We keep getting asked by restaurant fitters for a rooftop supply fan that replaces the air the kitchen hood extracts. It should draw in outside air, filter it and blow it straight down into the building, with no heating or cooling. I'd like 2,000 cfm (about 3,400 m³/h) against roughly 100 Pa of duct resistance. The fitter must be able to turn the air down by at least 20 per cent on site, and it has to stay there. We'd sell about 300 a year at a middle price.

It sits over a square roof curb measuring 826 mm outside. An 18 in (457 mm) square duct comes up inside the curb and can be set off centre. Power is 230 V single phase, 60 Hz, also up through the curb, and it must be possible to lock the unit off without opening it. Keep the body within 950 mm each way; the air intake may stick out another 600 mm at one end. Crews use a small roof hoist, so stay under 140 kg. It lives in rain, snow and wind, and no rainwater may get into the duct. People eat below, so it mustn't shake the roof.

Use washable filters of a standard size, with no more than 2.5 m/s over their face area. One person does the servicing, so no cover over 7 kg, and anything that wears must come out with the unit still on the roof. We're a sheet-metal works with lasers, punching, brakes, rolls, spinning, welding, machining and a powder line. Platers, foundries, moulders and the usual fan-parts dealers are close by.

# The design

**What the brief comes down to**

- 2,000 cfm is 0.944 m³/s. At 2.5 m/s the filters need at least 0.38 m² of face.
- The duct asks for 100 Pa. Filters, hood and inlets take more, so the wheel must make about twice that.
- At 300 a year, laser cutting and folding suit the sheet parts. Forming dies don't pay, except a simple one for a piece used many times in each unit.

**Moving the air**

1. *A slow, wide wheel with two inlets.* A forward-curved wheel of 328 mm at 814 rpm has a tip speed of 14 m/s. Taking its pressure as about ρu², it makes 1.2 × 14² = 235 Pa. Two 254 mm eyes take the flow at 9.3 m/s.

2. *Belt drive.* A wheel fixed directly to a 1,725 rpm motor would have to shrink to 155 mm for the same tip speed. Its eyes, in proportion, would be 120 mm and the air would enter at 42 m/s. A belt lets the wheel stay large and gives the speed adjustment too.

3. *Adjustment in the motor pulley.* One half screws along the other's hub. Closed, its pitch diameter is 100 mm against 212 mm on the fan: 1,725 × 100/212 = 814 rpm. Five turns open, it gives 614 rpm. A set screw on a flat locks it.

4. *Motor.* I allow 12 N m at the wheel. 12 × 85.2 rad/s = 1,022 W, or about 1,080 W with belt losses, so the motor is 1.1 kW.

5. *Scroll.* Two flat sides stand 390 mm apart, with a wrapper of three arcs between them. The cut-off clears the wheel by 18 mm and the inlet rings clear it by 5.8 mm. Each side has a 336 mm bore, so the wheel comes out without cutting a weld.

**Keeping the shaking out of the roof**

6. *Motor and wheel share one floating frame.* A motor on the cabinet floor would pull the blower sideways through the belt, and the belt tension would change as the blower moved. So the motor plate hinges between the scroll sides and only the whole blower stands on springs.

7. *Two spring rates.* The blower weighs about 49 kg and is heavier on the drive side, where one corner carries an estimated 16.5 kg. Springs of 4.8 N/mm would sink 34 mm there, past their rated 25 mm. I use 7 N/mm on that side and 4.8 N/mm on the other. The heavy corner then sinks 23 mm; as its load is an estimate, it has to be weighed before release. Together: 49 × 9.81/23.6 = 20 mm of sink, and a bounce near 3.5 Hz against a wheel at 10.2 to 13.6 Hz.

8. *Motor behind and above the wheel.* The line of centres leans back 35°. Straight above, with the belt fully tensioned, the motor's top would reach 327 + 447 + 87 = 861 mm. That still fits the brief but needs a taller cabinet than 840 mm.

9. *Belt tension.* A jack screw moves the centres from 371 to 447 mm, which covers fitting the belt, the opened pulley and stretch. Two hinge bolts then clamp the 4.76 mm motor plate.

10. *Brackets for the journey.* The springs don't hold the blower down, and 49 kg that shifts on the hoist can tip the load. So four folded brackets of 3.04 mm sheet tie the mounting angles to the floor, on studs clinched into both. With the unit tilted 30°, each takes 49 × 9.81 × 0.5/4 = 60 N sideways. With the blower's tipping added I estimate 90 MPa in it, and the sheet bears at least 270 MPa before it tears. Jolts on the journey are still to be worked out, and the stress at which it starts to bend must be had from the sheet's supplier. Once the unit stands on its curb, the fitter undoes eight nuts through the side openings and lifts the brackets off. Left on, they would bridge the springs, so they are red.

**Air in, rain out**

11. *Filters along a sloping mouth.* Two standard 603 × 349 mm filters give 0.42 m². Laid flat one behind the other they measure 698 mm. From the inlet wall, set back 36 mm, they would stick out about 660 mm, over the 600 mm allowed. Upright they would face the rain. At 37°, under the hood's roof, they project 540 mm with the lip on.

12. *A dry outlet.* The floor opening is 370 × 320 mm with a 22 mm upstand. Suction of 100 Pa holds back 10 mm of water, so the upstand stays above it. Blocked filters could bring that near 235 Pa, or 24 mm, so the upstand must be made higher than that. Four 12 mm drains lie outside the base gasket and run off over the skirt. A slack fabric sleeve joins upstand and blower.

**A cabinet that opens on three sides**

13. *Posts, not a folded shell.* Four folded posts are riveted into a roof cap and a floor pan of 1.52 mm galvanised steel. This leaves three panel openings of 732 × 680 mm, or 692 × 640 mm clear inside the sealing seats. A folded shell needs fewer pieces, but the openings would be cut out of it as scrap, too small to fold the panels from.

14. *Panels of 1.21 mm sheet.* Each hooks in at the top, swings home and is held by four quarter-turn latches that stay on the posts. Screws would be cheaper, but get lost on a roof.

15. *Base.* A 1.9 mm skirt, 836 mm inside, drops over the curb with 10 mm of play in all. Eight screws hold it and four slots take the lifting gear.

16. *Power.* The lockable disconnect is outside on the inlet wall, below the hood. The supply enters through a gland in the floor.

**How each family is made**

- Cabinet sheets, hood, panels and transport brackets: laser, brake, powder coat. Base corners are welded and ground.
- Scroll sides, outlet flange, wheel disc and end rings: laser. Wrapper: laser, brake and rolls. Inlet rings: spun.
- Cut-off, jack bridge, bearing rails, mounting angles and filter guides: laser, brake.
- Blades: laser-cut strip pressed in a simple tool. 37 a unit, or 11,100 a year, pay for it.
- Hub: turned, tapped, keyway broached. Shaft: sawn from C45 bar, keyways milled, ground to 19.98 mm.
- Motor plate: laser, brake, zinc plate.
- Bought: motor, pulleys, belt, pillow blocks, springs, filters, latches, pulls, conduit plug, disconnect, seals and fasteners.

**Order of assembly**

1. Bolt the floor pan to the base over foam and 4 mm packers. Fit springs and sleeve.
2. Clinch the blades into disc and rings, add hub and shaft, and balance.
3. Weld the scroll in a fixture. Fit the first ring and bearing, pass the wheel in from the far side, then fit the second pair.
4. Add mounting angles, fan pulley, motor plate and belt. Align and tension.
5. Lower the blower onto its springs and level it. Fit the transport brackets.
6. Rivet on posts, cap, then inlet wall with hood. Wire the disconnect.
7. Slide in the filters, screw on the hood lip and hang the panels.

**Check against the brief**

- 2,000 cfm at 100 Pa: to be tested. I estimate 1,600 to 2,200 cfm over the speed range, and no flow at all near 240 Pa, so long ducts are out.
- Turn-down of 20 per cent: met in wheel speed, 24.5 per cent.
- Curb: met, 10 mm play. It won't go over a 33 in curb.
- Duct: met, but the fitter must seal it to the base. With the duct's centre 130 mm from the curb's, towards the end away from the hood, the opening lies at least 24 mm inside it, and 54 mm is left for the curb's wall.
- Supply and locking off: met.
- Body within 950 mm: met, 848 mm across the pulls and 840 mm high. Intake within 600 mm: met, 540 mm.
- Under 140 kg: estimated at 124 kg, to be weighed.
- Filters at 2.5 m/s: met, 2.24 m/s over their faces. Through the mesh inside the rims it is about 2.7 m/s.
- Covers under 7 kg: met, 6.1 kg for a panel with its fittings.
- Wearing parts out on the roof: met for wheel, bearings, belt, motor and springs. The cap is riveted, so the blower doesn't come out whole. Not shown for the fabric sleeve: a way to lift the blower off it is needed.
- No rain in the duct: to be tested in driven rain, once the upstand is higher. The 18 mm conduit hole in the end panel would let rain into the cabinet, so it is delivered plugged.
- Snow and wind: not shown. We must set the loads it is sold for, then calculate the roof cap, base bolts and curb screws.
- Roof vibration: to be tested, with the transport brackets off. Rocking is stiffer than the bounce, and I estimate that about half the wheel's unbalance force reaches the floor at 614 rpm, and a fifth at 814 rpm. The wheel's balance grade must be set to turn that into newtons.
- Middle price: not costed.

Weak spots still open:

- The motor has only about 2 per cent in hand at 12 N m, before its service factor of 1.15. That torque is an allowance, and needs working out from the blower's curve.
- The bearing rails cross the inlets. Their loss must go into the air estimate.
- The floor can bow off the duct gasket between bolts and leak a little air. A gale or deep snow may leave a slight set round those bolts. It needs more bolts or a stiffener.
- The hood lip is held by two screws that can get lost on the roof. They must become captive.
- The shaft has no lead-in chamfers. Both ends must get them.

design.py (build123d, millimetres) builds the pieces and their assembly, and ends with product, the parts list, where each made piece names the folder of its shop programs. Its other words: bodies: what moves as one, the first standing still; joins: how the copies of a body hold; joints: a tree, each at 0 in the pose drawn; couples: gears, screws, belts and cables; followers: pushed along until they touch; cables: drawn only; order: each copy with the way it comes from, and how far; show: about six seconds of the product at work; bends: pressed aside as the other moves; in_place: wound, tied or threaded where it sits; yearly: how many are made in a year; spec: the ratings, loads, sizes and flows of such a product; turn: leaves its place by turning. Part 1 of 3:

FILE: design.py
"""Rooftop make-up air supply fan: size 12, belt driven, filtered, blowing down."""
from math import asin, cos, radians, sin, tan

from build123d import *


# Sheet gauges
T_BLADE, T_SKIN, T_FRAME, T_BASE, T_HEAVY, T_PLATE = 0.91, 1.21, 1.52, 1.9, 3.04, 4.76
RIVET_D, RIVET_HEAD, RIVET_BULB = 4.8, 10.1, 7
RIVET_HOLE, RIVET_CLEAR = 5, 5.5  # the wider hole lies under the head, and takes up the scatter of the bends
CLINCH_HOLE, STUD_HOLE, M6_HOLE, M8_HOLE, M10_HOLE = 8.7, 6, 6.6, 9, 11
CLINCH_SIZES = {10: (14, 2.2, 17.4, 7.5), 12: (17, 3, 20.6, 8.5)}  # heavy clinch nuts: hole, shank, body, height

# Cabinet
SIZE, RIM, BASE_GAP, POST = 840, 52, 4, 54
HALF, FLOOR = SIZE / 2, RIM + BASE_GAP
FLOOR_TOP, MID = FLOOR + T_FRAME, (FLOOR + SIZE) / 2
OPEN_W, OPEN_H = SIZE - 2 * POST, SIZE - FLOOR - 2 * RIM
SEAT_DEPTH, SEAT_W, WALL_DEPTH, WALL_SEAT_W = 18, 20, 38, 24  # seats of the panels and of the inlet wall
SEAT_LEG, SEAT_GAP, SEAM = 20, 1, 0.3
RIVET_X, RIVET_ROWS = HALF - 25, (14, 41)  # rows from the closed face of cap and floor
CURB_HOLE_X, LIFT_SLOT_Y, LIFT_SLOT = HALF - 54, HALF - 138, (28, 16)
PACKER_D, TAPE_W, TAPE_T, TAPE_SIZE, WASHER_T = 20, 10, 6, 790, 2  # packers hold the foam tape at 33 % squeeze
BASE_BOLTS = [(x, y) for x in (-310, 310) for y in (-350, 0, 350)]  # clear of an 18 in duct and its flange
DRAIN_D, DRAINS = 12, [(x, y) for x in (-404, 404) for y in (-345, 345)]  # outside the tape: they run off over the base's skirt

# Panels, pulls and quarter-turn locks
PANEL_GAP, PANEL_DEPTH, PAINT_GAP = 1.5, 16, 0.15
PANEL_W, PANEL_H, PANEL_DROP = OPEN_W - 2 * PANEL_GAP, OPEN_H - 2 * PANEL_GAP, PANEL_GAP - PAINT_GAP  # it stands on the lower rail
HOOK_W, HOOK_DEPTH, HOOK_BEHIND, WELD_FOOT = 300, 26, 6, 18  # the hook reaches up behind the upper seat
PANEL_PIVOT, PANEL_SWING = 4, 20  # its foot swings out so far, about the top edge, before the hook comes free
KEEPER_IN, KEEPER_L, KEEPER_DEPTH, KEEPER_SLOT, KEEPER_HOME, KEEPER_RAMP = SEAT_W + 2, 546, 40, (-10, 28), -2, 8
CONDUIT_D, CONDUIT_Y = 18, -106  # plugged until the installer fits a conduit; only the scroll lies behind it
SEAL_W, SEAL_T = 14, 20  # at its free height; stuck in the panel, and squeezed 3.2 flat on the seats with 110 N
PULL_X, PULL_W, PULL_H, PULL_T, PULL_CAP, PULL_CROWN = 270, 45, 115, 2.5, 12, 4
POCKET_W, POCKET_H, POCKET_DEPTH, PULL_WALL = 40, 95, 18, 2
BARB, BARB_L, BARB_H, BARB_PITCH, PULL_PLAY = 0.8, 12, 5, 30, 0.2
LOCK_IN, LOCK_Z, HEAD_D, HEAD_H, HEAD_CHAMFER, SOCKET, SOCKET_DEPTH = 38, 233, 18, 2.5, 0.8, 8.1, 6
LOCK_D, LOCK_FLATS, LOCK_L, LOCK_PLAY, LOCK_NUT, SPINDLE_D = 14, 12.5, 18, 0.3, (17, 4), 11.5
CAM_TIP, CAM_W, CAM_T, CAM_SQUARE, CAM_TAP, CAM_DEPTH = 45, 14, 3, 8, 11, 21.5  # its outer face lies behind the seat
CAM_SEAT, CAM_SCREW_HEAD = T_FRAME - CAM_DEPTH, (10, 4.5, 13)  # a low head leaves room for a socket on its neighbour

# Rain hood, with two filters of 14 x 24 x 1 in along its mouth
HOOD_W, HOOD_TOP, HOOD_REACH, HOOD_NOSE, HOOD_SLOPE = 610, 707, 574, 34, 37  # the width suits the filters
MOUTH = HOOD_REACH / cos(radians(HOOD_SLOPE))
GUIDE_MID, GUIDE_RIVETS_AT, GUIDE_RIVET_UP = 350, (240, -30, -240), 32
GUIDE_L, GUIDE_LEG, GUIDE_FLARE, LEDGE = 660, 17, (12, 5), 20
FILTER_W, FILTER_L, FILTER_T, FILTER_PLAY = 603, 349, 22.2, 1.8  # the largest of that nominal size: 23 3/4 x 13 3/4 x 7/8 in
FILTER_RIM, FILTER_MESH = 18, 20
HOOD_FLANGE, HOOD_RIVET_IN, INLET = 26, 15, (570, 405)
LIP_TOP, LIP_RETURN, LIP_SCREWS = 45, 28, [(x, HOOD_REACH - 28) for x in (-130, 130)]
HOOD_HOLES = [(s * (HOOD_W / 2 + HOOD_RIVET_IN), -z) for s in (-1, 1) for z in (30, 225, 420)] \
    + [(x, HOOD_RIVET_IN) for x in (-150, 150)]  # below the hood's top
SEAT_RIVET_IN, SEAT_RIVET_X, SEAT_RIVET_Z = 13, (-150, 150), (-280, 0, 280)
WALL_HOLES = [(s * (OPEN_W / 2 - SEAT_RIVET_IN), z) for s in (-1, 1) for z in SEAT_RIVET_Z] \
    + [(x, s * (OPEN_H / 2 - SEAT_RIVET_IN)) for s in (-1, 1) for x in SEAT_RIVET_X]

# Scroll, about the fan's axis and seen from the drive side
SCROLL_W, SCROLL_FRONT, SCROLL_TOP, SCROLL_BACK, SCROLL_RADII = 390, 296, 260, 224, (204, 240, 278)
DROP, THROAT, THROAT_SLOPE, OUTLET_BACK = 232, 186, 10, 44
CUTOFF_KNEE, CUTOFF_NOSE, CUTOFF_HEEL = (38, -THROAT, 200), (100, -153, 4), 40
SIDE_MARGIN, SIDE_TOP, SIDE_KNEE, SIDE_EAR, SIDE_BORE = 10, 336, -30, (-290, 108), 336
SIDE_OUT = SCROLL_W / 2 + T_FRAME
RING_D, RING_THROAT, RING_BELL, RING_HEEL, RING_DEPTH, RING_PCD = 392, 262, 24, 2.5, 33, 364
RING_BOLTS, RAIL_BOLTS = [[(RING_PCD / 2 * cos(radians(a)), RING_PCD / 2 * sin(radians(a))) for a in angles]
                          for angles in ((55, 125), (197, 203, 337, 343))]
RAIL_L, RAIL_LEG, BEARING_OUT = 380, 48, 26
ANGLE_L, ANGLE_TOP, ANGLE_LEGS, ANGLE_HOLES = 710, -198, (31, 64), [(x, -217) for x in (-200, -65, 65, 200)]
SLEEVE_H, SLEEVE_T, SLEEVE_CUFF, COLLAR_H, OUTLET_RIM, OUTLET_IN = 36, 1, 14, 22, 15, 10
AXIS_Y, AXIS_Z = -48, FLOOR_TOP + SLEEVE_H + T_FRAME + DROP
ANGLE_BOLTS = [(x + AXIS_Y, y) for x, y in ANGLE_HOLES]
OUTLET_L = SCROLL_FRONT + OUTLET_BACK
OUTLET_Y = AXIS_Y + OUTLET_BACK - OUTLET_L / 2
OUTLET = (SCROLL_W - 2 * OUTLET_IN, OUTLET_L - 2 * OUTLET_IN)  # in the floor; falls within an 18 in duct

MOUNT_D, MOUNT_T, MOUNT_SPIGOT, MOUNT_STUD, MOUNT_OUT, MOUNT_Y = 50, 3, 8, 36, 46, 335
SPRING_BORE, SPRING_WIRE, DRIVE_SPRING_WIRE, SPRING_L = 38, 3.5, 4, 50
MOUNTS = [(x * (SIDE_OUT + MOUNT_OUT), y * MOUNT_Y) for x in (-1, 1) for y in (-1, 1)]
DRIVE_MOUNTS, FAR_MOUNTS = MOUNTS[:2], MOUNTS[2:]
BRACKET_W, BRACKET_Y, BRACKET_UP, BRACKET_FOOT, BRACKET_EDGE = 60, 280, 68, 84, 11  # for transport; upright and floor stud lie so far out from the scroll
BRACKET_TOPS, BRACKET_FEET = [[(x * (SIDE_OUT + out), y * BRACKET_Y) for x in (-1, 1) for y in (-1, 1)] for out in (MOUNT_OUT, BRACKET_FOOT)]

# Wheel and shaft
BLADES, BLADE_L, BLADE_ROOT, BLADE_R, BLADE_ENTRY, BLADE_FLATS = 37, 315, 132, 19, 15, (3, 2)
BLADE_STEP, BLADE_LUG, TAB_W, TAB_FOOT = 2, 1.5, 8, 3
WHEEL_D, WHEEL_EYE, SLOT_PLAY = 328, 254, 0.3
HUB_D, HUB_L, HUB_FLANGE_D, HUB_FLANGE_T, HUB_PCD, HUB_SCREW_Z = 44, 44, 75, 8, 61, 28
BORE, SHAFT_D, SHAFT_ENDS, CHAMFER = 20, 19.98, (-246, 292), 0.5
KEY_W, KEY_L, KEY_SUNK, KEYWAY_TOP = 6, 32, 3.5, 12.8  # DIN 6885 A 6 x 6 x 32
KEY_FLOOR, SET_SCREW_L = SHAFT_D / 2 - KEY_SUNK, 10
BLOCK_H, BLOCK_L, BLOCK_A, BLOCK_E, BLOCK_G, BLOCK_TOP, BLOCK_BODY = 33.3, 127, 38, 95, 14, 65, 26  # pillow block UCP204
BLOCK_HOLE, BLOCK_SLOT, BLOCK_SEAT, BLOCK_BO, BLOCK_B, BLOCK_SHORT = 13, 18, 47, 17, 31, 12.7  # its slots and insert
BLOCK_RIM, BLOCK_GRUB, BLOCK_END = 28.2, 6, 4.8  # its inner ring and grub screws

# Drive: V-belt A 1250; from 1725 rpm, 814 rpm with the motor pulley shut and 614 rpm with it open
BELT_PLANE, CENTRES, BELT_W, BELT_H, BELT_PITCH_H = 261, 391, 13, 8, 3.3
FAN_PITCH_D, FAN_PULLEY_D, FAN_RIM_W, FAN_RIM_BORE, FAN_ARM = 212, 219, 20, 184, (15, 9)
FAN_HUB_D, FAN_HUB_L, FAN_SCREW_Z = 46, 40, 30
GROOVE_W, GROOVE_DEPTH, GROOVE_ANGLE = 12.9, 12, 38
FAN_PULLEY_Z = BELT_PLANE - FAN_RIM_W / 2
KEY_PLACES = (HUB_L / 2 - HUB_FLANGE_T, FAN_PULLEY_Z + FAN_HUB_L / 2)
MOTOR_PITCH_D, SHEAVE_D, SHEAVE_ROOT_D, SHEAVE_ANGLE, SHEAVE_RIM = 100, 107, 65, 34, 4
SHEAVE_BOSS_D, SHEAVE_BOSS_L, SHEAVE_MID, SHEAVE_L, SHEAVE_OFF = 50, 16, 26.5, 58, 11
SHEAVE_CONE = (SHEAVE_D - SHEAVE_ROOT_D) / 2 * tan(radians(SHEAVE_ANGLE / 2))
THREAD_D, THREAD_PITCH, FLATS, FLATS_L, OPEN_TURNS = 42, 1.5, 39, 20, 5
FLANGE_BOSS_D, FLANGE_L, FLANGE_SCREW_Z = 60, 23, 17
MOTOR_H, MOTOR_A, MOTOR_B, MOTOR_C, MOTOR_K, MOTOR_HA = 90, 140, 100, 56, 10, 11  # IEC 90S B3: shaft height and feet
MOTOR_D, MOTOR_E, MOTOR_F, MOTOR_GA, MOTOR_KEY, MOTOR_TAP = 24, 50, 8, 27, 40, 8  # its shaft and key
MOTOR_AC, MOTOR_LB, MOTOR_AD, MOTOR_BOX, MOTOR_ENTRY = 174, 258, 134, 98, (106.5, 0, -137)  # its housing and side terminal box
MOTOR_KEY_TOP = MOTOR_GA - MOTOR_D / 2
SHEAVE_KEYWAY_TOP = MOTOR_KEY_TOP + 0.3
MOTOR_HOLES = [(s * MOTOR_A / 2, -z) for s in (-1, 1) for z in (MOTOR_C, MOTOR_C + MOTOR_B)]
MOTOR_LEAN, MOTOR_Z, PLATE_Y = 35, BELT_PLANE - SHEAVE_MID - SHEAVE_OFF, CENTRES - MOTOR_H

# Belt tensioner: the shaft centres go from 20 under, to fit the belt, to 56 over: 18 for the opened pulley and 38 for the belt
PLATE_ENDS, PLATE_FLANGE, PLATE_SWING = (-164, 195), 30, (-6.5, 21)
HINGE_X, HINGE_DOWN, HINGE_EAR, HINGE_HOLE = 170, 32, 18, 10.3
HINGE_WASHER_BORE, PLATE_W = 10.5, SCROLL_W - 2 * WASHER_T  # a washer at each hinge keeps the plate clear of the scroll's sides
JACK_ARM, JACK_Z, JACK_D, JACK_PITCH, JACK_L = 302, 160, 12, 1.75, 200
BRIDGE_DOWN, BRIDGE_TILT, BRIDGE_W, BRIDGE_LEG = 105, 12, 60, 18

# Wiring: the disconnect is outside, on the inlet wall in the shelter of the hood
SWITCH_AT, SWITCH_BOX, SWITCH_GLAND, SWITCH_LUG = (-200, 185 - MID), (150, 80, 80), 22, 3
SWITCH_LUGS, SWITCH_ENTRIES = [(s * 85, s * 27) for s in (-1, 1)], [(-45, 22), (0, 22), (45, 12)]  # glands in its back: place, size
EARTH_AT = (-40, SWITCH_AT[1])
CABLE_D, CLIP_ARM, CLIP_T, CLIP_HOLE = 10, 14.5, 2.2, (-60, 215)
WIRE_HOLE, WIRE_AT = 20.2, (160, 270)
GLAND_D, GLAND_FLATS, GLAND_H, GLAND_THREAD, GLAND_NUT = 20, 25, 27, 8, (26, 6)  # cable gland M20 x 1.5

UP, DOWN = (Align.CENTER, Align.CENTER, Align.MIN), (Align.CENTER, Align.CENTER, Align.MAX)
CUT, OVER, QUARTERS = Mode.SUBTRACT, Rot(180, 0, 0), (0, 90, 180, 270)

# Frames. A cabinet face has x to the right, y up and z outward; so has the fan, seen from its drive side.
FRONT, RIGHT, REAR, LEFT = FACES = [Rot(0, 0, a) * Pos(0, -HALF, MID) * Rot(90, 0, 0) for a in QUARTERS]
HOOD = Pos(0, HALF - WALL_DEPTH + T_FRAME, HOOD_TOP)
SLOPE = Pos(0, HOOD_REACH, -HOOD_NOSE) * Rot(HOOD_SLOPE, 0, 0)  # the hood's mouth, from its upper end
FAN = Pos(0, AXIS_Y, AXIS_Z) * Rot(0, 0, -90) * Rot(90, 0, 0)
LEAN = Rot(0, 0, MOTOR_LEAN)
HINGE = LEAN * Pos(HINGE_X, PLATE_Y - HINGE_DOWN)
TO_X, TO_Y = Rot(0, 90, 0), Rot(-90, 0, 0)  # turn z toward x or y


# ---------------------------------------------------------------- features
def folded(t, width, *corners, on=Plane.XY):
    """A folded strip. Its corners (x, y, inside radius if not t) lie on its right-hand face."""
    right = [Vector(c[:2]) for c in corners]
    legs = [(b - a).normalized() for a, b in zip(right, right[1:])]
    left = [p + Vector(0, 0, t).cross(u + v) / (1 + u.dot(v)) for p, u, v in zip(right, legs[:1] + legs, legs + legs[-1:])]
    with BuildPart() as strip:
        with BuildSketch(on) as section:
            Polygon(*right, *left[::-1], align=None)
            for k in range(1, len(legs)):
                radius = (*corners[k], t)[2]
                inner, outer = (left, right) if legs[k - 1].cross(legs[k]).Z > 0 else (right, left)
                fillet(section.vertices().sort_by_distance(inner[k])[0], radius)
                fillet(section.vertices().sort_by_distance(outer[k])[0], radius + t)
        extrude(amount=width / 2, both=True)
    return strip.part


def turned(*profile):
    """A round body about z, from its (radius, z) corners."""
    with BuildPart() as body:
        with BuildSketch(Plane.XZ):
            Polygon(*profile, align=None)
        revolve(axis=Axis.Z)
    return body.part


def tray(w, h, depth, t):
    """A sheet with its face on z = 0 and four edges folded down."""
    with BuildPart() as part:
        Box(w - 4 * t, h - 4 * t, t, align=DOWN)
        for turn, (across, along) in zip(QUARTERS, [(w, h), (h, w)] * 2):
            edge = across / 2
            with Locations(Rot(0, 0, turn)):
                add(folded(t, along - 4 * t, (edge, -depth), (edge, 0), (edge - 3 * t, 0), on=Plane.XZ))
                with Locations((edge - t / 2, 0, -2 * t)):
                    Box(t, along - 2 * t - SEAM, depth - 2 * t, align=DOWN)  # closes the corners to a seam
    return part.part


def frame(w, h, rim, t, corner=0):
    """A flat rectangular ring on z = 0; `corner` is the radius inside."""
    with BuildPart() as part:
        with BuildSketch():
            Rectangle(w, h)
            if corner:
                RectangleRounded(w - 2 * rim, h - 2 * rim, corner, mode=CUT)
            else:
                Rectangle(w - 2 * rim, h - 2 * rim, mode=CUT)
        extrude(amount=t)
    return part.part


def keyed_bore(d, key_w, key_top, length):
    """The room of a shaft and its key, which lies toward +x."""
    with BuildPart() as bore:
        with BuildSketch():
            Circle(d / 2)
            Rectangle(key_top, key_w, align=(Align.MIN, Align.CENTER))
        extrude(amount=length)
    return bore.part


# ---------------------------------------------------------------- cabinet
def floor_openings(wire_hole):
    """The holes that base and floor pan share."""
    with BuildSketch() as holes:
        with Locations((0, OUTLET_Y)):
            RectangleRounded(*OUTLET, T_FRAME)
        with Locations(*BASE_BOLTS):
            Circle(M8_HOLE / 2)
        with Locations(WIRE_AT):
            Circle(wire_hole / 2)
    return holes.sketch


def make_base():
    with BuildPart() as base:
        add(tray(SIZE, SIZE, RIM, T_BASE))  # fits over the 826 mm roof curb
        with BuildSketch():
            add(floor_openings(GLAND_NUT[0] + 10))
        extrude(amount=-T_BASE, mode=CUT)
        with BuildSketch(Plane.XZ, Plane.YZ):
            with Locations((-CURB_HOLE_X, -RIM / 2), (CURB_HOLE_X, -RIM / 2)):
                Circle(M8_HOLE / 2)
        extrude(amount=HALF, both=True, mode=CUT)
        with BuildSketch(Plane.YZ):
            with Locations((-LIFT_SLOT_Y, -RIM / 2), (LIFT_SLOT_Y, -RIM / 2)):
                SlotOverall(*LIFT_SLOT, rotation=90)
        extrude(amount=HALF, both=True, mode=CUT)
    return base.part


def make_roof_cap():
    with BuildPart() as cap:
        add(tray(SIZE, SIZE, RIM, T_FRAME))
        with BuildSketch(Plane.XZ, Plane.YZ):
            with Locations(*[(s * RIVET_X, -z) for s in (-1, 1) for z in RIVET_ROWS]):
                Circle(RIVET_CLEAR / 2)
        extrude(amount=HALF, both=True, mode=CUT)
    return cap.part


def make_floor_pan():
    with BuildPart() as floor:
        add(make_roof_cap(), rotation=(0, 180, 0))
        with BuildSketch():
            add(floor_openings(WIRE_HOLE))
            with Locations(*MOUNTS, *BRACKET_FEET):
                Circle(STUD_HOLE / 2)
            with Locations(*DRAINS):
                Circle(DRAIN_D / 2)
        extrude(amount=T_FRAME, mode=CUT)
    return floor.part


def make_outlet_collar():
    """Half of the upstand that keeps water on the floor out of the duct"""
    x, y = OUTLET[0] / 2, OUTLET[1] / 2
    return folded(T_FRAME, COLLAR_H, (-x, SEAM / 2), (-x, y), (x, y), (x, SEAM / 2))


def seat_rail(depth, width):
    """Spot-welded inside cap and floor, between the posts"""
    return folded(T_FRAME, OPEN_W - 2 * SEAT_GAP, (width, -depth), (0, -depth), (0, -T_FRAME), (-SEAT_LEG, -T_FRAME), on=Plane.YZ)


def make_seat_rail():
    return seat_rail(SEAT_DEPTH, SEAT_W)


def make_wall_rail():
    with BuildPart() as rail:
        add(seat_rail(WALL_DEPTH, WALL_SEAT_W))
        with Locations(*[(x, SEAT_RIVET_IN, -WALL_DEPTH) for x in SEAT_RIVET_X]):
            Hole(RIVET_HOLE / 2, T_FRAME)
    return rail.part


def barrel(play, length):
    """A lock's barrel, with two flats that keep it from turning."""
    with BuildPart() as part:
        with BuildSketch():
            Circle((LOCK_D + play) / 2)
            Rectangle(LOCK_FLATS + play, 2 * LOCK_D, mode=Mode.INTERSECT)
        extrude(amount=-length)
    return part.part


POST_FACES = [Location(), Location((0, 0, 0), (1, 1, 0), 180)]  # a post's two faces are alike, turned end for end


def post(locked):
    """The origin is the cabinet's corner at mid height."""
    t, length = T_FRAME, SIZE - FLOOR - 4 * T_FRAME
    (d0, w0), (d1, w1) = seats = [(SEAT_DEPTH, SEAT_W) if has_locks else (WALL_DEPTH, WALL_SEAT_W) for has_locks in locked]
    with BuildPart() as part:
        add(folded(t, length, (d1, POST + w1), (d1, POST), (t, POST), (t, t), (POST, t), (POST, d0), (POST + w0, d0)))
        for face, has_locks, (depth, width) in zip(POST_FACES, locked, seats):
            with Locations(face):
                for end in (-1, 1):
                    with Locations((POST + 10, depth + 8, end * (OPEN_H / 2 + RIM / 2))):
                        Box(40, 20, RIM + 2 * width + SEAT_GAP, mode=CUT)  # clears the rails
                    with Locations(*[Pos(HALF - RIVET_X, t, end * (SIZE - MID - z)) * TO_Y for z in RIVET_ROWS]):
                        Hole(RIVET_HOLE / 2, t)
                    if has_locks:
                        with Locations(Pos(LOCK_IN, 2 * t, end * LOCK_Z) * TO_Y):
                            add(barrel(LOCK_PLAY, t), mode=CUT)
                if not has_locks:
                    with Locations(*[Pos(POST + SEAT_RIVET_IN, depth, z) * TO_Y for z in SEAT_RIVET_Z]):
                        Hole(RIVET_HOLE / 2, t)
    return part.part


def make_front_post():
    return post(locked=(True, True))


def make_rear_post():
    return post(locked=(True, False))


def make_side_panel():
    with BuildPart() as panel:
        add(tray(PANEL_W, PANEL_H, PANEL_DEPTH, T_SKIN))
        with Locations((-PULL_X, PANEL_DROP), (PULL_X, PANEL_DROP)):
            Box(POCKET_W + 2 * PULL_PLAY, POCKET_H + 2 * PULL_PLAY, 2 * T_SKIN, mode=CUT)
    return panel.part


def make_end_panel():
    with BuildPart() as panel:
        add(make_side_panel())
        with Locations((0, CONDUIT_Y)):
            Hole(CONDUIT_D / 2)
    return panel.part


def make_lock_rail():
    """Inboard of the seal. Its ramps catch the cams with the panel 7 proud, and draw the panel home"""
    (home, entry), outer, inner = KEEPER_SLOT, 2 - CAM_DEPTH, -CAM_DEPTH - CAM_T
    with BuildPart() as rail:
        add(folded(T_FRAME, KEEPER_L, (0, -KEEPER_DEPTH), (0, -T_SKIN), (-WELD_FOOT, -T_SKIN), on=Plane.XZ))
        with BuildSketch(Plane.YZ):
            with Locations((-LOCK_Z, 0), (LOCK_Z, 0)):
                Polygon((-home, outer), (-entry, outer), (-entry, inner - KEEPER_RAMP), (-KEEPER_HOME, inner), (-home, inner), align=None)
        extrude(amount=-T_FRAME, mode=CUT)
    return rail.part

def make_panel_hook():
    """Keeps the unlocked panel from toppling"""
    return folded(T_FRAME, HOOK_W, (KEEPER_IN - SEAT_W + HOOK_BEHIND, -HOOK_DEPTH), (0, -HOOK_DEPTH), (0, -T_SKIN), (-WELD_FOOT, -T_SKIN), on=Plane.XZ)

# ---------------------------------------------------------------- intake
def make_inlet_wall():
    """Closes the rear of the cabinet and carries the hood"""
    with BuildPart() as wall:
        with BuildSketch():
            RectangleRounded(OPEN_W - 4, OPEN_H - 4, 2)
            with Locations((0, HOOD_TOP - MID - LEDGE - INLET[1] / 2)):
                RectangleRounded(*INLET, 10, mode=CUT)
            with Locations(*WALL_HOLES):
                Circle(RIVET_CLEAR / 2, mode=CUT)
            with Locations(*[(x, HOOD_TOP - MID + z) for x, z in HOOD_HOLES]):
                Circle(RIVET_HOLE / 2, mode=CUT)
            with Locations(SWITCH_AT):
                with Locations(*SWITCH_LUGS):
                    Circle(CLINCH_HOLE / 2, mode=CUT)
                for x, d in SWITCH_ENTRIES:
                    with Locations((x, 0)):
                        Circle(d / 2 + 1, mode=CUT)
            with Locations(EARTH_AT):
                Circle(STUD_HOLE / 2, mode=CUT)
        extrude(amount=T_FRAME)
    return wall.part


def make_hood():
    """The origin is the middle of the roof's edge at the inlet wall."""
    t, x = T_SKIN, HOOD_W / 2
    deep, root, ledge_l = HOOD_NOSE + HOOD_REACH * tan(radians(HOOD_SLOPE)), 3 * T_SKIN, MOUTH - 15
    with BuildPart() as hood:
        add(folded(t, HOOD_REACH - root, (x, -deep), (x, 0), (-x, 0), (-x, -deep), on=Plane.XZ.offset(-(HOOD_REACH + root) / 2)))
        split(bisect_by=Plane(SLOPE).offset(root))
        with Locations(SLOPE * Pos(0, -ledge_l / 2)):  # ledges that carry the filters
            add(folded(t, ledge_l, (x - LEDGE, 0), (x, 0), (x, 4 * t), on=Plane.XZ))
            add(folded(t, ledge_l, (-x, 4 * t), (-x, 0), (LEDGE - x, 0), on=Plane.XZ))
        with Locations((0, 0, -deep / 2 + 3)):  # flanges on the wall
            add(folded(t, deep - 18, (x - t, 4 * t), (x - t, 0), (x + HOOD_FLANGE, 0)))
            add(folded(t, deep - 18, (-x - HOOD_FLANGE, 0), (t - x, 0), (t - x, 4 * t)))
        add(folded(t, HOOD_W - 12, (0, HOOD_FLANGE), (0, -t), (4 * t, -t), on=Plane.YZ))
        with Locations(*[Pos(u, 0, z) * TO_Y for u, z in HOOD_HOLES]):
            Hole(RIVET_CLEAR / 2, t)
        with Locations(*[SLOPE * Pos(0, y - GUIDE_MID, GUIDE_RIVET_UP) * TO_X for y in GUIDE_RIVETS_AT]):
            Hole(RIVET_CLEAR / 2, x)
        with Locations(*LIP_SCREWS):
            Hole(CLINCH_HOLE / 2, t)
    return hood.part


def make_hood_lip():
    """Closes the slot through which the filters slide out."""
    t, front = T_SKIN, HOOD_REACH + 2 * T_SKIN + 0.1
    chin, tip = [(SLOPE * Pos(0, y, -t - 0.1)).position
                 for y in ((front - HOOD_REACH) / cos(radians(HOOD_SLOPE)) - (t + 0.1) * tan(radians(HOOD_SLOPE)), -LIP_RETURN)]
    with BuildPart() as lip:
        add(folded(t, HOOD_W, (tip.Y, tip.Z), (front, chin.Z), (front, t), (front - LIP_TOP, t), on=Plane.YZ))
        with Locations(*LIP_SCREWS):
            Hole(M6_HOLE / 2, t)
    return lip.part


GUIDE_SHELF = T_SKIN + FILTER_T + FILTER_PLAY - GUIDE_RIVET_UP  # from its rivets down to the filters' top
GUIDE_HOLES = sorted({s * y for y in GUIDE_RIVETS_AT for s in (-1, 1)})  # it suits either cheek


def make_filter_guide():
    t, end, (run, rise) = T_FRAME, GUIDE_L / 2, GUIDE_FLARE
    with BuildPart() as guide:
        add(folded(t, GUIDE_L, (0, GUIDE_SHELF + GUIDE_LEG), (0, GUIDE_SHELF), (LEDGE, GUIDE_SHELF), on=Plane.XZ))
        add(folded(t, LEDGE - 3 * t, (-end - t - run, GUIDE_SHELF + rise), (-end - t, GUIDE_SHELF), (end + t, GUIDE_SHELF),
                   (end + t + run, GUIDE_SHELF + rise), on=Plane.YZ.offset((LEDGE + 3 * t) / 2)))  # flared ends lead the filter in
        with Locations(*[Pos(0, y) * TO_X for y in GUIDE_HOLES]):
            Hole(RIVET_HOLE / 2, t)
    return guide.part


# ---------------------------------------------------------------- blower housing
def scroll_side(*more_holes):
    front = SCROLL_FRONT + SIDE_MARGIN
    with BuildPart() as side:
        with BuildSketch():
            with BuildLine():
                FilletPolyline((SIDE_EAR[0], -DROP), (front, -DROP), (front, SIDE_TOP), (SIDE_KNEE, SIDE_TOP), SIDE_EAR,
                               radius=[3, 3, SCROLL_RADII[2], 20, 20], close=True)
            make_face()
            Circle(SIDE_BORE / 2, mode=CUT)  # the wheel goes in and out here
            with Locations(*RING_BOLTS, *RAIL_BOLTS, *ANGLE_BOLTS, *more_holes):
                Circle(CLINCH_HOLE / 2, mode=CUT)
            with Locations(HINGE):
                Circle(HINGE_HOLE / 2, mode=CUT)
        extrude(amount=T_FRAME)
    return side.part


def make_far_side():
    return scroll_side(CLIP_HOLE)


def make_drive_side():
    return scroll_side()


def make_wrapper():
    """Three rolled arcs, each wider than the last, make the spiral."""
    small, middle, large = SCROLL_RADII
    belly = (SCROLL_BACK - OUTLET_BACK) * tan(radians(THROAT_SLOPE)) - THROAT
    return folded(T_SKIN, SCROLL_W, (-OUTLET_BACK, -DROP), (-OUTLET_BACK, -THROAT), (-SCROLL_BACK, belly, small),
                  (-SCROLL_BACK, SCROLL_TOP, middle), (SCROLL_FRONT, SCROLL_TOP, large), (SCROLL_FRONT, -DROP))


def make_cut_off():
    return folded(T_FRAME, SCROLL_W, (CUTOFF_NOSE[0], CUTOFF_NOSE[1] - 25), CUTOFF_NOSE, CUTOFF_KNEE,
                  (-OUTLET_BACK, -THROAT), (-OUTLET_BACK, -THROAT - CUTOFF_HEEL))


def make_outlet_flange():
    return frame(SCROLL_W + 2 * OUTLET_RIM, OUTLET_L + 2 * OUTLET_RIM, OUTLET_RIM, T_FRAME)


def make_inlet_ring():
    throat = RING_THROAT / 2 + T_SKIN
    with BuildPart() as ring:
        with BuildSketch(Plane.XZ):
            with BuildLine():
                FilletPolyline((throat / 2, -RING_DEPTH), (throat, -RING_DEPTH), (throat, 0), (RING_D / 2, 0), radius=[RING_HEEL + T_SKIN, RING_BELL])
                offset(amount=T_SKIN, side=Side.LEFT)
            make_face()
        revolve(axis=Axis.Z)
        Hole(RING_THROAT / 2)  # the spun cup's bottom is cut out flush with the throat
        with Locations(*RING_BOLTS, *RAIL_BOLTS):
            Hole(M6_HOLE / 2, T_SKIN)
    return ring.part


def make_bearing_rail():
    with BuildPart() as rail:
        add(folded(T_HEAVY, RAIL_L, (-BLOCK_H - RAIL_LEG, 0), (-BLOCK_H, 0), (-BLOCK_H, RAIL_LEG), on=Plane.YZ))
        with Locations(*RAIL_BOLTS):
            Hole(M6_HOLE / 2, T_HEAVY)
        with Locations(*[Pos(s * BLOCK_E / 2, -BLOCK_H, BEARING_OUT) * TO_Y for s in (-1, 1)]):
            Hole(M10_HOLE / 2, T_HEAVY)
    return rail.part


def make_mounting_angle():
    down, out = ANGLE_LEGS
    with BuildPart() as angle:
        add(folded(T_HEAVY, ANGLE_L, (ANGLE_TOP - down, 0), (ANGLE_TOP, 0), (ANGLE_TOP, out), on=Plane.YZ))
        with Locations(*ANGLE_HOLES):
            Hole(M6_HOLE / 2, T_HEAVY)
        with Locations(*[Pos(s * BRACKET_Y, ANGLE_TOP, MOUNT_OUT) * TO_Y for s in (-1, 1)]):
            Hole(STUD_HOLE / 2, T_HEAVY)
        with Locations(*[Pos(s * MOUNT_Y, ANGLE_TOP, MOUNT_OUT) * TO_Y for s in (-1, 1)]):
            Hole(M8_HOLE / 2, T_HEAVY)
    return angle.part


def make_transport_bracket():
    """Ties the blower to the floor until the unit stands on its curb. The origin is on the floor, below the scroll's side."""
    rise = ANGLE_HEIGHT - FLOOR_TOP
    with BuildPart() as bracket:
        add(folded(T_HEAVY, BRACKET_W, (MOUNT_OUT - BRACKET_EDGE, rise), (BRACKET_UP, rise), (BRACKET_UP, 0),
                   (BRACKET_FOOT + BRACKET_EDGE, 0), on=Plane.XZ))
        with Locations((MOUNT_OUT, 0, rise), (BRACKET_FOOT, 0, 0)):
            Hole(M6_HOLE / 2, T_HEAVY)
    return bracket.part


def make_jack_bridge():
    """The jack screw's tip bears on it."""
    x = BRIDGE_W / 2
    return folded(T_HEAVY, SCROLL_W, (x, -BRIDGE_LEG), (x, 0), (-x, 0), (-x, -BRIDGE_LEG))


def make_motor_plate():
    """A tray that the hinge bolts clamp between the scroll's sides. The origin is on its top face, under the motor's axis; y is up."""
    t, (rear, front), foot = T_PLATE, PLATE_ENDS, HINGE_DOWN + HINGE_EAR
    with BuildPart() as plate:
        with Locations(Pos((rear + front) / 2) * TO_Y):
            add(tray(front - rear, PLATE_W, PLATE_FLANGE, t))
        with BuildSketch(Plane.XY.offset(-PLATE_W / 2), Plane.XY.offset(PLATE_W / 2 - t)) as ear:
            end = front - t - SEAM / 2
            Polygon((end, -PLATE_FLANGE), (HINGE_X - foot, -PLATE_FLANGE), (HINGE_X - HINGE_EAR, -foot), (end, -foot), align=None)
            fillet(ear.vertices().group_by(Axis.Y)[0], 10)
        extrude(amount=t)
        with BuildSketch(Plane.XZ):
            with Locations(*[(x, MOTOR_Z + z) for x, z in MOTOR_HOLES]):
                Circle(M8_HOLE / 2)
            with Locations((HINGE_X - JACK_ARM, JACK_Z)):
                Circle(CLINCH_SIZES[JACK_D][0] / 2)
        extrude(amount=t, mode=CUT)
        with Locations((HINGE_X, -HINGE_DOWN)):
            Hole(CLINCH_SIZES[10][0] / 2)
    return plate.part


# ---------------------------------------------------------------- wheel and drive
BLADE_LEGS = [BLADE_R + flat for flat in BLADE_FLATS]
BLADE = Pos(BLADE_ROOT) * Rot(0, 0, BLADE_ENTRY) * Pos(BLADE_LEGS[0]) * Rot(0, 0, -45)  # in the wheel, curved forward


def blade_strip(length, width=WHEEL_D):
    """Curved through 90 degrees and trimmed to `width`; the origin is where its two flats would meet."""
    root, tip = [leg * cos(radians(45)) for leg in BLADE_LEGS]
    with BuildPart() as strip:
        add(folded(T_BLADE, length, (-root, -root), (0, 0, BLADE_R), (tip, -tip)))
        Box(width, WHEEL_D, length, mode=Mode.INTERSECT)
    return strip.part


def blade_blank(proud=T_BLADE + TAB_FOOT):
    """The centre disc seats on the step in its root, and the end rings on the shoulders beside its tabs."""
    with BuildPart() as blade:
        add(blade_strip(BLADE_L))
        with Locations(((BLADE_STEP - BLADE_LEGS[0]) * cos(radians(45)), 0)):
            Box(WHEEL_D, WHEEL_D, BLADE_L, align=(Align.MAX, Align.CENTER, Align.MIN), mode=CUT)
        add(blade_strip(BLADE_L + 2 * (T_SKIN + proud), TAB_W))
    return blade.part


def make_blade():
    """Its tabs are clinched over the end rings, and a lug is staked over the centre disc."""
    crest, ring = BLADE_R * (1 - 2 ** 0.5), BLADE_L / 2 + T_SKIN
    with BuildPart() as blade:
        add(blade_blank(T_BLADE))
        with Locations(*[(0, crest + T_BLADE / 3, s * (ring + T_BLADE / 2)) for s in (-1, 1)]):
            Box(TAB_W, TAB_FOOT + T_BLADE / 2, T_BLADE, align=(Align.CENTER, Align.MAX, Align.CENTER))
        with Locations(Rot(0, 0, 45) * Pos(BLADE_STEP - BLADE_LUG - BLADE_LEGS[0], 0, T_FRAME)):
            Box(2 * BLADE_LUG, T_BLADE, BLADE_LUG, align=(Align.MIN,) * 3)
    return blade.part


def slotted_disc(bore, t, z):
    """Its slots take the blades' section at z, whose backs lie against their outer walls."""
    cut = section(blade_blank(), Plane.XY.offset(z))
    with BuildSketch() as slot:
        add(BLADE * Pos(0, -SLOT_PLAY, -z) * cut)
        offset(amount=SLOT_PLAY, kind=Kind.INTERSECTION)
    with BuildPart() as disc:
        with BuildSketch():
            Circle(WHEEL_D / 2)
            Circle(bore / 2, mode=CUT)
            with PolarLocations(0, BLADES):
                add(slot.sketch, mode=CUT)
        extrude(amount=-t)
    return disc.part


def make_centre_disc():
    slotted = slotted_disc(HUB_D + 0.2, T_FRAME, T_FRAME / 2)
    with BuildPart() as disc:
        add(slotted)
        with PolarLocations(HUB_PCD / 2, 4, 45):
            Hole(M6_HOLE / 2)
    return disc.part


def make_end_ring():
    return slotted_disc(WHEEL_EYE, T_SKIN, (BLADE_L + T_SKIN) / 2)


def make_hub():
    flange, boss, c = HUB_FLANGE_D / 2, HUB_D / 2, CHAMFER
    with BuildPart() as hub:
        add(turned((0, 0), (flange - c, 0), (flange, c), (flange, HUB_FLANGE_T), (boss, HUB_FLANGE_T),
                   (boss, HUB_L - c), (boss - c, HUB_L), (0, HUB_L)))
        add(keyed_bore(BORE, KEY_W, KEYWAY_TOP, HUB_L), mode=CUT)
        with PolarLocations(HUB_PCD / 2, 4, 45):
            Hole(3)  # M6
        with Locations(Pos(0, 0, HUB_SCREW_Z) * TO_X):
            Cylinder(4, HUB_D, align=UP, mode=CUT)  # M8
    return hub.part


def make_shaft():
    with BuildPart() as shaft:
        with Locations((0, 0, SHAFT_ENDS[0])):
            Cylinder(SHAFT_D / 2, SHAFT_ENDS[1] - SHAFT_ENDS[0], align=UP)
        with BuildSketch(Plane.YZ.offset(KEY_FLOOR)):
            with Locations(*[(0, z) for z in KEY_PLACES]):
                SlotOverall(KEY_L, KEY_W, rotation=90)
        extrude(amount=KEY_W, mode=CUT)
    return shaft.part


# ---------------------------------------------------------------- bought parts
HEXAGONS = {6: (10, 4, 6, 14.2), 8: (13, 5.3, 8, 17.9), 10: (15, 6.4, 10, 21.8), 12: (18, 7.5, 12, 26)}  # flats, head; nut's height, flange
FLANGE_HEADS = {6: (10, 6.6, 14.2), 10: (15, 9.2, 22.3)}  # DIN 6921: flats, height, flange


def hexagon(flats, height):
    with BuildPart() as part:
        with BuildSketch():
            RegularPolygon(flats / 2, 6, major_radius=False)
        extrude(amount=height)
    return part.part


def make_bolt(d, length):
    with BuildPart() as bolt:
        add(hexagon(*HEXAGONS[d][:2]))
        Cylinder(d / 2, length, align=DOWN)
    return bolt.part


def make_flange_bolt(d, length, head_sizes=None):
    flats, head, flange = head_sizes or FLANGE_HEADS[d]
    with BuildPart() as bolt:
        add(hexagon(flats, head))
        Cylinder(flange / 2, 1.5, align=UP)
        Cylinder(d / 2, length, align=DOWN)
    return bolt.part


def make_flange_nut(d):
    flats, _, height, flange = HEXAGONS[d]
    with BuildPart() as nut:
        add(hexagon(flats, height))
        Cylinder(flange / 2, 1.2, align=UP)
        Hole(d / 2)
    return nut.part


def make_jack_screw():
    with BuildPart() as screw:
        add(make_bolt(JACK_D, JACK_L - JACK_D / 2))
        with Locations((0, 0, JACK_D / 2 - JACK_L)):
            Sphere(JACK_D / 2, arc_size2=0, align=(Align.CENTER, Align.CENTER, Align.MAX))
    return screw.part


def make_heavy_clinch_nut(d):
    hole, shank, body, height = CLINCH_SIZES[d]
    return turned((d / 2, -shank), (hole / 2, -shank), (hole / 2, 0), (body / 2, 0), (body / 2, height), (d / 2, height))


def make_set_screw(d, length=SET_SCREW_L):
    with BuildPart() as screw:
        add(turned((0, 0), (d / 2, 0), (d / 2, 0.6 - length), (d / 2 - 0.6, -length), (0, -length)))
        with Locations(OVER):
            add(hexagon(d / 2, 0.39 * length), mode=CUT)
    return screw.part


def make_rivet(grip):
    r, head, bore, rim, crown = RIVET_D / 2, RIVET_HEAD / 2, 1.475, 0.7, 2
    with BuildPart() as rivet:
        with BuildSketch(Plane.XZ):
            with BuildLine():
                Polyline((head, rim), (head, 0), (r, 0), (r, -grip))
                Spline((r, -grip), (RIVET_BULB / 2, -grip - 0.8 * r), (1.08 * r, -grip - 2 * r), tangents=((1, 0), (-0.2, -1)))  # set end
                Polyline((1.08 * r, -grip - 2 * r), (bore, -grip - 2 * r), (bore, crown))
                ThreePointArc((bore, crown), (0.64 * head, rim + 0.72 * (crown - rim)), (head, rim))
            make_face()
        revolve(axis=Axis.Z)
    return rivet.part


def make_clinch_nut():
    return turned((3, -0.9), (CLINCH_HOLE / 2, -0.9), (CLINCH_HOLE / 2, 0), (5.5, 0), (5.5, 4), (3, 4))


def make_stud(length):
    return turned((0, 0), (STUD_HOLE / 2, 0), (STUD_HOLE / 2, length), (0, length))


def make_earth_lug():
    with BuildPart() as lug:
        with BuildSketch():
            Circle(6)
            Rectangle(12, 3.4, align=(Align.MIN, Align.CENTER))
            Circle(3.2, mode=CUT)
        extrude(amount=0.8)
        with Locations(Pos(11, 0, 2) * TO_X):
            Cylinder(2.4, 10.5, align=UP)
    return lug.part


def make_pull():
    with BuildPart() as pull:
        Box(PULL_W, PULL_H, PULL_T, align=UP)
        with BuildSketch(Plane.XZ.offset(PULL_H / 2), Plane.XZ.offset(PULL_CAP - PULL_H / 2)):  # bowed ends
            with BuildLine():
                edge = PULL_T + 0.5
                Polyline((-PULL_W / 2, edge), (-PULL_W / 2, 0), (PULL_W / 2, 0), (PULL_W / 2, edge))
                ThreePointArc((PULL_W / 2, edge), (0, PULL_CROWN), (-PULL_W / 2, edge))
            make_face()
        extrude(amount=-PULL_CAP)
        Box(POCKET_W, POCKET_H, POCKET_DEPTH, align=DOWN)
        for s in (-1, 1):  # barbs that snap behind the panel and hold the rim on its gasket
            with BuildSketch(*[Plane.XZ.offset(y * BARB_PITCH / 2) for y in (-1, 1)]):
                top, root = -T_SKIN - PULL_PLAY, POCKET_W / 2
                Polygon(*[(s * x, z) for x, z in [(root, top), (root, top - BARB_H), (root + BARB, top - BARB), (root + BARB, top)]][::s], align=None)
            extrude(amount=BARB_L / 2, both=True)
        with BuildSketch(Plane.XY.offset(PULL_CROWN)):
            RectangleRounded(POCKET_W - 2 * PULL_WALL, POCKET_H - 2 * PULL_WALL, 1.5)
        extrude(amount=PULL_WALL - PULL_CROWN - POCKET_DEPTH, mode=CUT)
    return pull.part


def make_conduit_plug():
    """Soft; snaps into the end panel from outside."""
    r, back = CONDUIT_D / 2, -T_SKIN - BARB_H
    return turned((0, 2), (r + 3, 2), (r + 3, 0), (r, 0), (r, -T_SKIN), (r + BARB, -T_SKIN), (r, back), (0, back))


def make_lock_housing():
    head = HEAD_D / 2
    with BuildPart() as housing:
        add(turned((0, HEAD_H), (head - HEAD_CHAMFER, HEAD_H), (head, HEAD_H - HEAD_CHAMFER), (head, 0), (0, 0)))
        add(barrel(0, LOCK_L))
        Hole(SPINDLE_D / 2 + 0.05)
    return housing.part

def make_lock_spindle():
    with BuildPart() as spindle:
        with Locations((0, 0, HEAD_H)):
            Cylinder(SPINDLE_D / 2, HEAD_H - CAM_SEAT, align=DOWN)
            with Locations(OVER):
                add(hexagon(SOCKET, SOCKET_DEPTH), mode=CUT)  # takes an 8 mm hexagon key
        with Locations((0, 0, CAM_SEAT)):
            Box(CAM_SQUARE, CAM_SQUARE, CAM_T - 0.5, align=DOWN)
            Cylinder(3, 2 * CAM_TAP, mode=CUT)  # M6
    return spindle.part


def make_cam():
    """Swings behind the post's seat"""
    with BuildPart() as cam:
        with Locations((-CAM_W / 2, 0)):
            Box(CAM_TIP + CAM_W / 2, CAM_W, CAM_T, align=(Align.MIN, Align.CENTER, Align.MAX))
        chamfer(cam.edges().filter_by(Axis.Z), 2)
        Box(CAM_SQUARE + 0.1, CAM_SQUARE + 0.1, CAM_T, align=DOWN, mode=CUT)
    return cam.part


def make_lock_nut():
    with BuildPart() as nut:
        add(hexagon(*LOCK_NUT))
        Hole(LOCK_D / 2)
    return nut.part

def make_fan_pulley():
    top, mid, low = FAN_PULLEY_D / 2, FAN_RIM_W / 2, GROOVE_W / 2 - GROOVE_DEPTH * tan(radians(GROOVE_ANGLE / 2))
    with BuildPart() as pulley:
        add(turned((FAN_RIM_BORE / 2, 0), (top, 0), (top, mid - GROOVE_W / 2), (top - GROOVE_DEPTH, mid - low), (top - GROOVE_DEPTH, mid + low),
                   (top, mid + GROOVE_W / 2), (top, FAN_RIM_W), (FAN_RIM_BORE / 2, FAN_RIM_W)))  # for a V-belt of section A
        with Locations((0, 0, mid)):
            with PolarLocations(0, 2, 45, 180):
                Box(FAN_RIM_BORE + 2, *FAN_ARM)
        Cylinder(FAN_HUB_D / 2, FAN_HUB_L, align=UP)
        add(keyed_bore(BORE, KEY_W, KEYWAY_TOP, FAN_HUB_L), mode=CUT)
        with Locations(Pos(0, 0, FAN_SCREW_Z) * TO_X):
            Cylinder(4, FAN_HUB_D, align=UP, mode=CUT)  # M8
    return pulley.part


def make_motor_pulley():
    """The fixed half, with a hub threaded M42 x 1.5."""
    boss, rim, hub = SHEAVE_BOSS_D / 2, SHEAVE_D / 2, THREAD_D / 2
    with BuildPart() as pulley:
        add(turned((0, 0), (boss, 0), (boss, SHEAVE_BOSS_L), (rim, SHEAVE_BOSS_L), (rim, SHEAVE_MID - SHEAVE_CONE),
                   (SHEAVE_ROOT_D / 2, SHEAVE_MID), (hub, SHEAVE_MID), (hub, SHEAVE_L), (0, SHEAVE_L)))
        add(keyed_bore(MOTOR_D, MOTOR_F, SHEAVE_KEYWAY_TOP, SHEAVE_L), mode=CUT)  # IEC 90S shaft, 24 H7
        with Locations(*[(0, s * (FLATS / 2 + 2), SHEAVE_L) for s in (-1, 1)]):
            Box(THREAD_D, 4, FLATS_L, align=DOWN, mode=CUT)  # flats for the set screw of the other half
        with Locations(Pos(0, 0, SHEAVE_BOSS_L / 2) * TO_X):
            Cylinder(4, boss, align=UP, mode=CUT)  # M8
    return pulley.part


def make_pulley_flange():
    """The half that screws along the hub and sets the speed."""
    bore, rim, boss, back = THREAD_D / 2, SHEAVE_D / 2, FLANGE_BOSS_D / 2, SHEAVE_CONE + SHEAVE_RIM
    with BuildPart() as flange:
        add(turned((bore, 0), (SHEAVE_ROOT_D / 2, 0), (rim, SHEAVE_CONE), (rim, back), (boss, back), (boss, FLANGE_L), (bore, FLANGE_L)))
        with Locations(Pos(0, 0, FLANGE_SCREW_Z) * TO_Y):
            Cylinder(3, boss, align=UP, mode=CUT)  # M6
    return flange.part


def make_gland():
    with BuildPart() as gland:
        Cylinder(GLAND_FLATS / 2 - 0.5, GLAND_H, align=UP)
        fillet(gland.edges().group_by(Axis.Z)[-1], 5)
        add(hexagon(GLAND_FLATS, 6.5))
        with Locations((0, 0, 7.5)):
            add(hexagon(GLAND_FLATS, 10))  # dome nut
        Cylinder(GLAND_D / 2, GLAND_THREAD, align=DOWN)
        Hole(CABLE_D / 2)
    return gland.part


def make_gland_nut():
    with BuildPart() as nut:
        add(hexagon(*GLAND_NUT))
        Hole(GLAND_D / 2)
    return nut.part


def make_cable_clip():
    with BuildPart() as clip:
        with BuildSketch(Plane.XZ):
            with Locations((-CLIP_ARM, 7)):
                Circle(7)
                Circle(CABLE_D / 2, mode=CUT)
            with Locations((7.5, 0)):
                Rectangle(18, CLIP_T, align=(Align.MAX, Align.MIN))
        extrude(amount=7.5, both=True)
        Hole(3.2)
    return clip.part


def make_key():
    with BuildPart() as key:
        with BuildSketch():
            SlotOverall(KEY_L, KEY_W)
        extrude(amount=KEY_W)
    return key.part


def spring_seat(bore):
    spigot = SPRING_BORE / 2
    return turned((bore / 2, 0), (MOUNT_D / 2, 0), (MOUNT_D / 2, MOUNT_T), (spigot, MOUNT_T),
                  (spigot, MOUNT_T + MOUNT_SPIGOT), (bore / 2, MOUNT_T + MOUNT_SPIGOT))


def make_mount_plate():
    """Screws onto its stud in the floor from above."""
    return spring_seat(STUD_HOLE)


def make_mount_cap():
    with BuildPart() as cap:
        add(spring_seat(0))
        Cylinder(4, MOUNT_STUD, align=DOWN)  # M8: two nuts level the blower
    return cap.part


def make_mount_spring(wire):
    outer, inner = SPRING_BORE / 2 + wire, SPRING_BORE / 2
    return turned((inner, 0), (outer, 0), (outer, SPRING_L), (inner, SPRING_L))


def make_panel_seal():
    return frame(PANEL_W - 4 * T_SKIN, PANEL_H - 4 * T_SKIN, SEAL_W, SEAL_T)  # its hollow is not drawn


def make_base_seal():
    return frame(TAPE_SIZE, TAPE_SIZE, TAPE_W, TAPE_T)


def make_duct_seal():
    return frame(OUTLET[0] + 2 * TAPE_W, OUTLET[1] + 2 * TAPE_W, TAPE_W, TAPE_T)


def make_washer(t, bore=8.4):
    return turned((bore / 2, 0), (PACKER_D / 2, 0), (PACKER_D / 2, t), (bore / 2, t))


def make_outlet_seal():
    """A sleeve with one slack fold, between the floor's collar and the floating blower."""
    t, (w, h), fold = SLEEVE_T, [v + 2 * T_FRAME for v in OUTLET], OUTLET_IN + OUTLET_RIM - 2 * T_FRAME
    web = COLLAR_H - 2 * t
    with BuildPart() as sleeve:
        with Locations((0, 0, web - SLEEVE_CUFF)):
            add(frame(w + 2 * t, h + 2 * t, t, SLEEVE_CUFF, 2 * T_FRAME))
        with Locations((0, 0, web)):
            add(frame(w + 2 * fold, h + 2 * fold, fold, t, 2 * T_FRAME))
            add(frame(w + 2 * fold, h + 2 * fold, t, SLEEVE_H - web))
        with Locations((0, 0, SLEEVE_H - t)):
            add(frame(w + 2 * fold, h + 2 * fold, OUTLET_RIM - T_FRAME, t))
    return sleeve.part


def corner_fill(t):
    """Closes the bend relief in the corner of a tray, flush with both bends."""
    with BuildPart() as fill:
        Box(2 * t, 2 * t, 2 * t, align=(Align.MAX,) * 3)
        with Locations((-2 * t, -2 * t, -2 * t)):
            for turn in ((0, 90, 0), (90, 0, 0)):
                Cylinder(2 * t, 6 * t, rotation=turn, mode=Mode.INTERSECT)
    return fill.part


def make_roof_sealant():
    """Pressed into each corner of the roof cap from inside."""
    t = T_FRAME
    with BuildPart() as bead:
        add(corner_fill(t))
        with Locations((-t, -t, -t)):
            Box(10 * t, 10 * t, t, align=(Align.MAX,) * 3)
        with Locations((-HALF, -HALF)):
            add(tray(SIZE, SIZE, RIM, t), mode=CUT)
    return bead.part


def make_corner_weld():
    """The base's corners are welded and ground round before it is coated."""
    t = T_BASE
    with BuildPart() as bead:
        add(corner_fill(t))
        with Locations((0, 0, -2 * t)):
            Box(t + SEAM / 2, t + SEAM / 2, RIM - 2 * t, align=(Align.MAX,) * 3)
        with BuildSketch(Plane.XY.offset(1)):
            RectangleRounded(6 * t, 6 * t, t, align=(Align.MAX, Align.MAX))
        extrude(amount=-RIM - 1, mode=Mode.INTERSECT)
    return bead.part


def make_rail_sealant():
    """Fills the slit between a lower rail's end and the post."""
    t, top, back = T_FRAME, SEAT_W + SEAT_GAP / 2, -SEAT_DEPTH - T_FRAME
    with BuildPart() as bead:
        with BuildSketch(Plane.YZ):
            Polygon((0, -t), (-t, -t), (-t, back), (top, back), (top, -PANEL_DEPTH), (0, -PANEL_DEPTH), align=None)
        extrude(amount=SEAT_GAP / 2, both=True)
    return bead.part


def make_filter():
    w, h = FILTER_W - FILTER_RIM, FILTER_L - FILTER_RIM
    with BuildPart() as mesh:
        add(frame(FILTER_W, FILTER_L, FILTER_RIM, FILTER_T))
        with Locations((0, 0, 1)):  # the mesh pack, drawn as two crossed layers
            with GridLocations(FILTER_MESH, 0, int(w / FILTER_MESH), 1):
                Box(2, h, 8, align=UP)
        with Locations((0, 0, FILTER_T - 1)):
            with GridLocations(0, FILTER_MESH, 1, int(h / FILTER_MESH)):
                Box(w, 2, 8, align=DOWN)
    return mesh.part


def make_block_housing():
    hub = BLOCK_TOP - BLOCK_H
    with BuildPart() as housing:
        with BuildSketch():
            RectangleRounded(BLOCK_L, BLOCK_A, 0.3 * BLOCK_A)
        extrude(amount=BLOCK_G)
        fillet(housing.edges().group_by(Axis.Z)[-1], 2)
        with BuildSketch(Plane.XZ):
            with Locations((0, BLOCK_H)):
                Circle(hub)
            Polygon((-1.12 * hub, 0.5 * BLOCK_G), (1.12 * hub, 0.5 * BLOCK_G), (hub, BLOCK_H), (-hub, BLOCK_H), align=None)
        extrude(amount=BLOCK_BODY / 2, both=True)
        split(bisect_by=Plane.XY)  # nothing hangs below the foot
        with Locations(Pos(0, 0, BLOCK_H) * Rot(0, 40, 0)):  # the grease nipple
            Cylinder(3.5, hub + 3, align=(Align.CENTER, Align.CENTER, Align.MIN))
            Cylinder(2.2, hub + 7, align=(Align.CENTER, Align.CENTER, Align.MIN))
        with Locations((0, 0, BLOCK_H)):
            Sphere(BLOCK_SEAT / 2 + 0.2, mode=Mode.SUBTRACT)  # the insert swivels in this seat
        with Locations((0, BLOCK_BODY / 2, BLOCK_H)):
            Box(BLOCK_BO + 0.6, BLOCK_BODY, BLOCK_SEAT + 0.4, mode=Mode.SUBTRACT)  # the insert goes in here, turned on edge
        Box(1.7 * hub, BLOCK_A - 14, 0.6 * BLOCK_G, mode=Mode.SUBTRACT)  # hollow below
        with BuildSketch():
            with Locations((-BLOCK_E / 2, 0), (BLOCK_E / 2, 0)):
                SlotOverall(BLOCK_SLOT, BLOCK_HOLE)
        extrude(amount=BLOCK_G, mode=Mode.SUBTRACT)
    return housing.part


def make_block_outer_ring():
    with BuildPart() as ring:
        Sphere(BLOCK_SEAT / 2)
        Cylinder(BLOCK_SEAT, BLOCK_BO, mode=Mode.INTERSECT)
        Cylinder(BLOCK_RIM / 2 + 0.05, BLOCK_BO, mode=Mode.SUBTRACT)
        with Locations((0, 0, -BLOCK_BO / 2), (0, 0, BLOCK_BO / 2)):
            Cylinder(0.2 * BLOCK_RIM + 0.3 * BLOCK_SEAT, 2.4, mode=Mode.SUBTRACT)  # the seals lie a little deep
    return ring.part


GRUB_HOLES = [Pos(0, 0, BLOCK_B - BLOCK_END) * Rot(0, 0, turn) * TO_X for turn in (30, 150)]
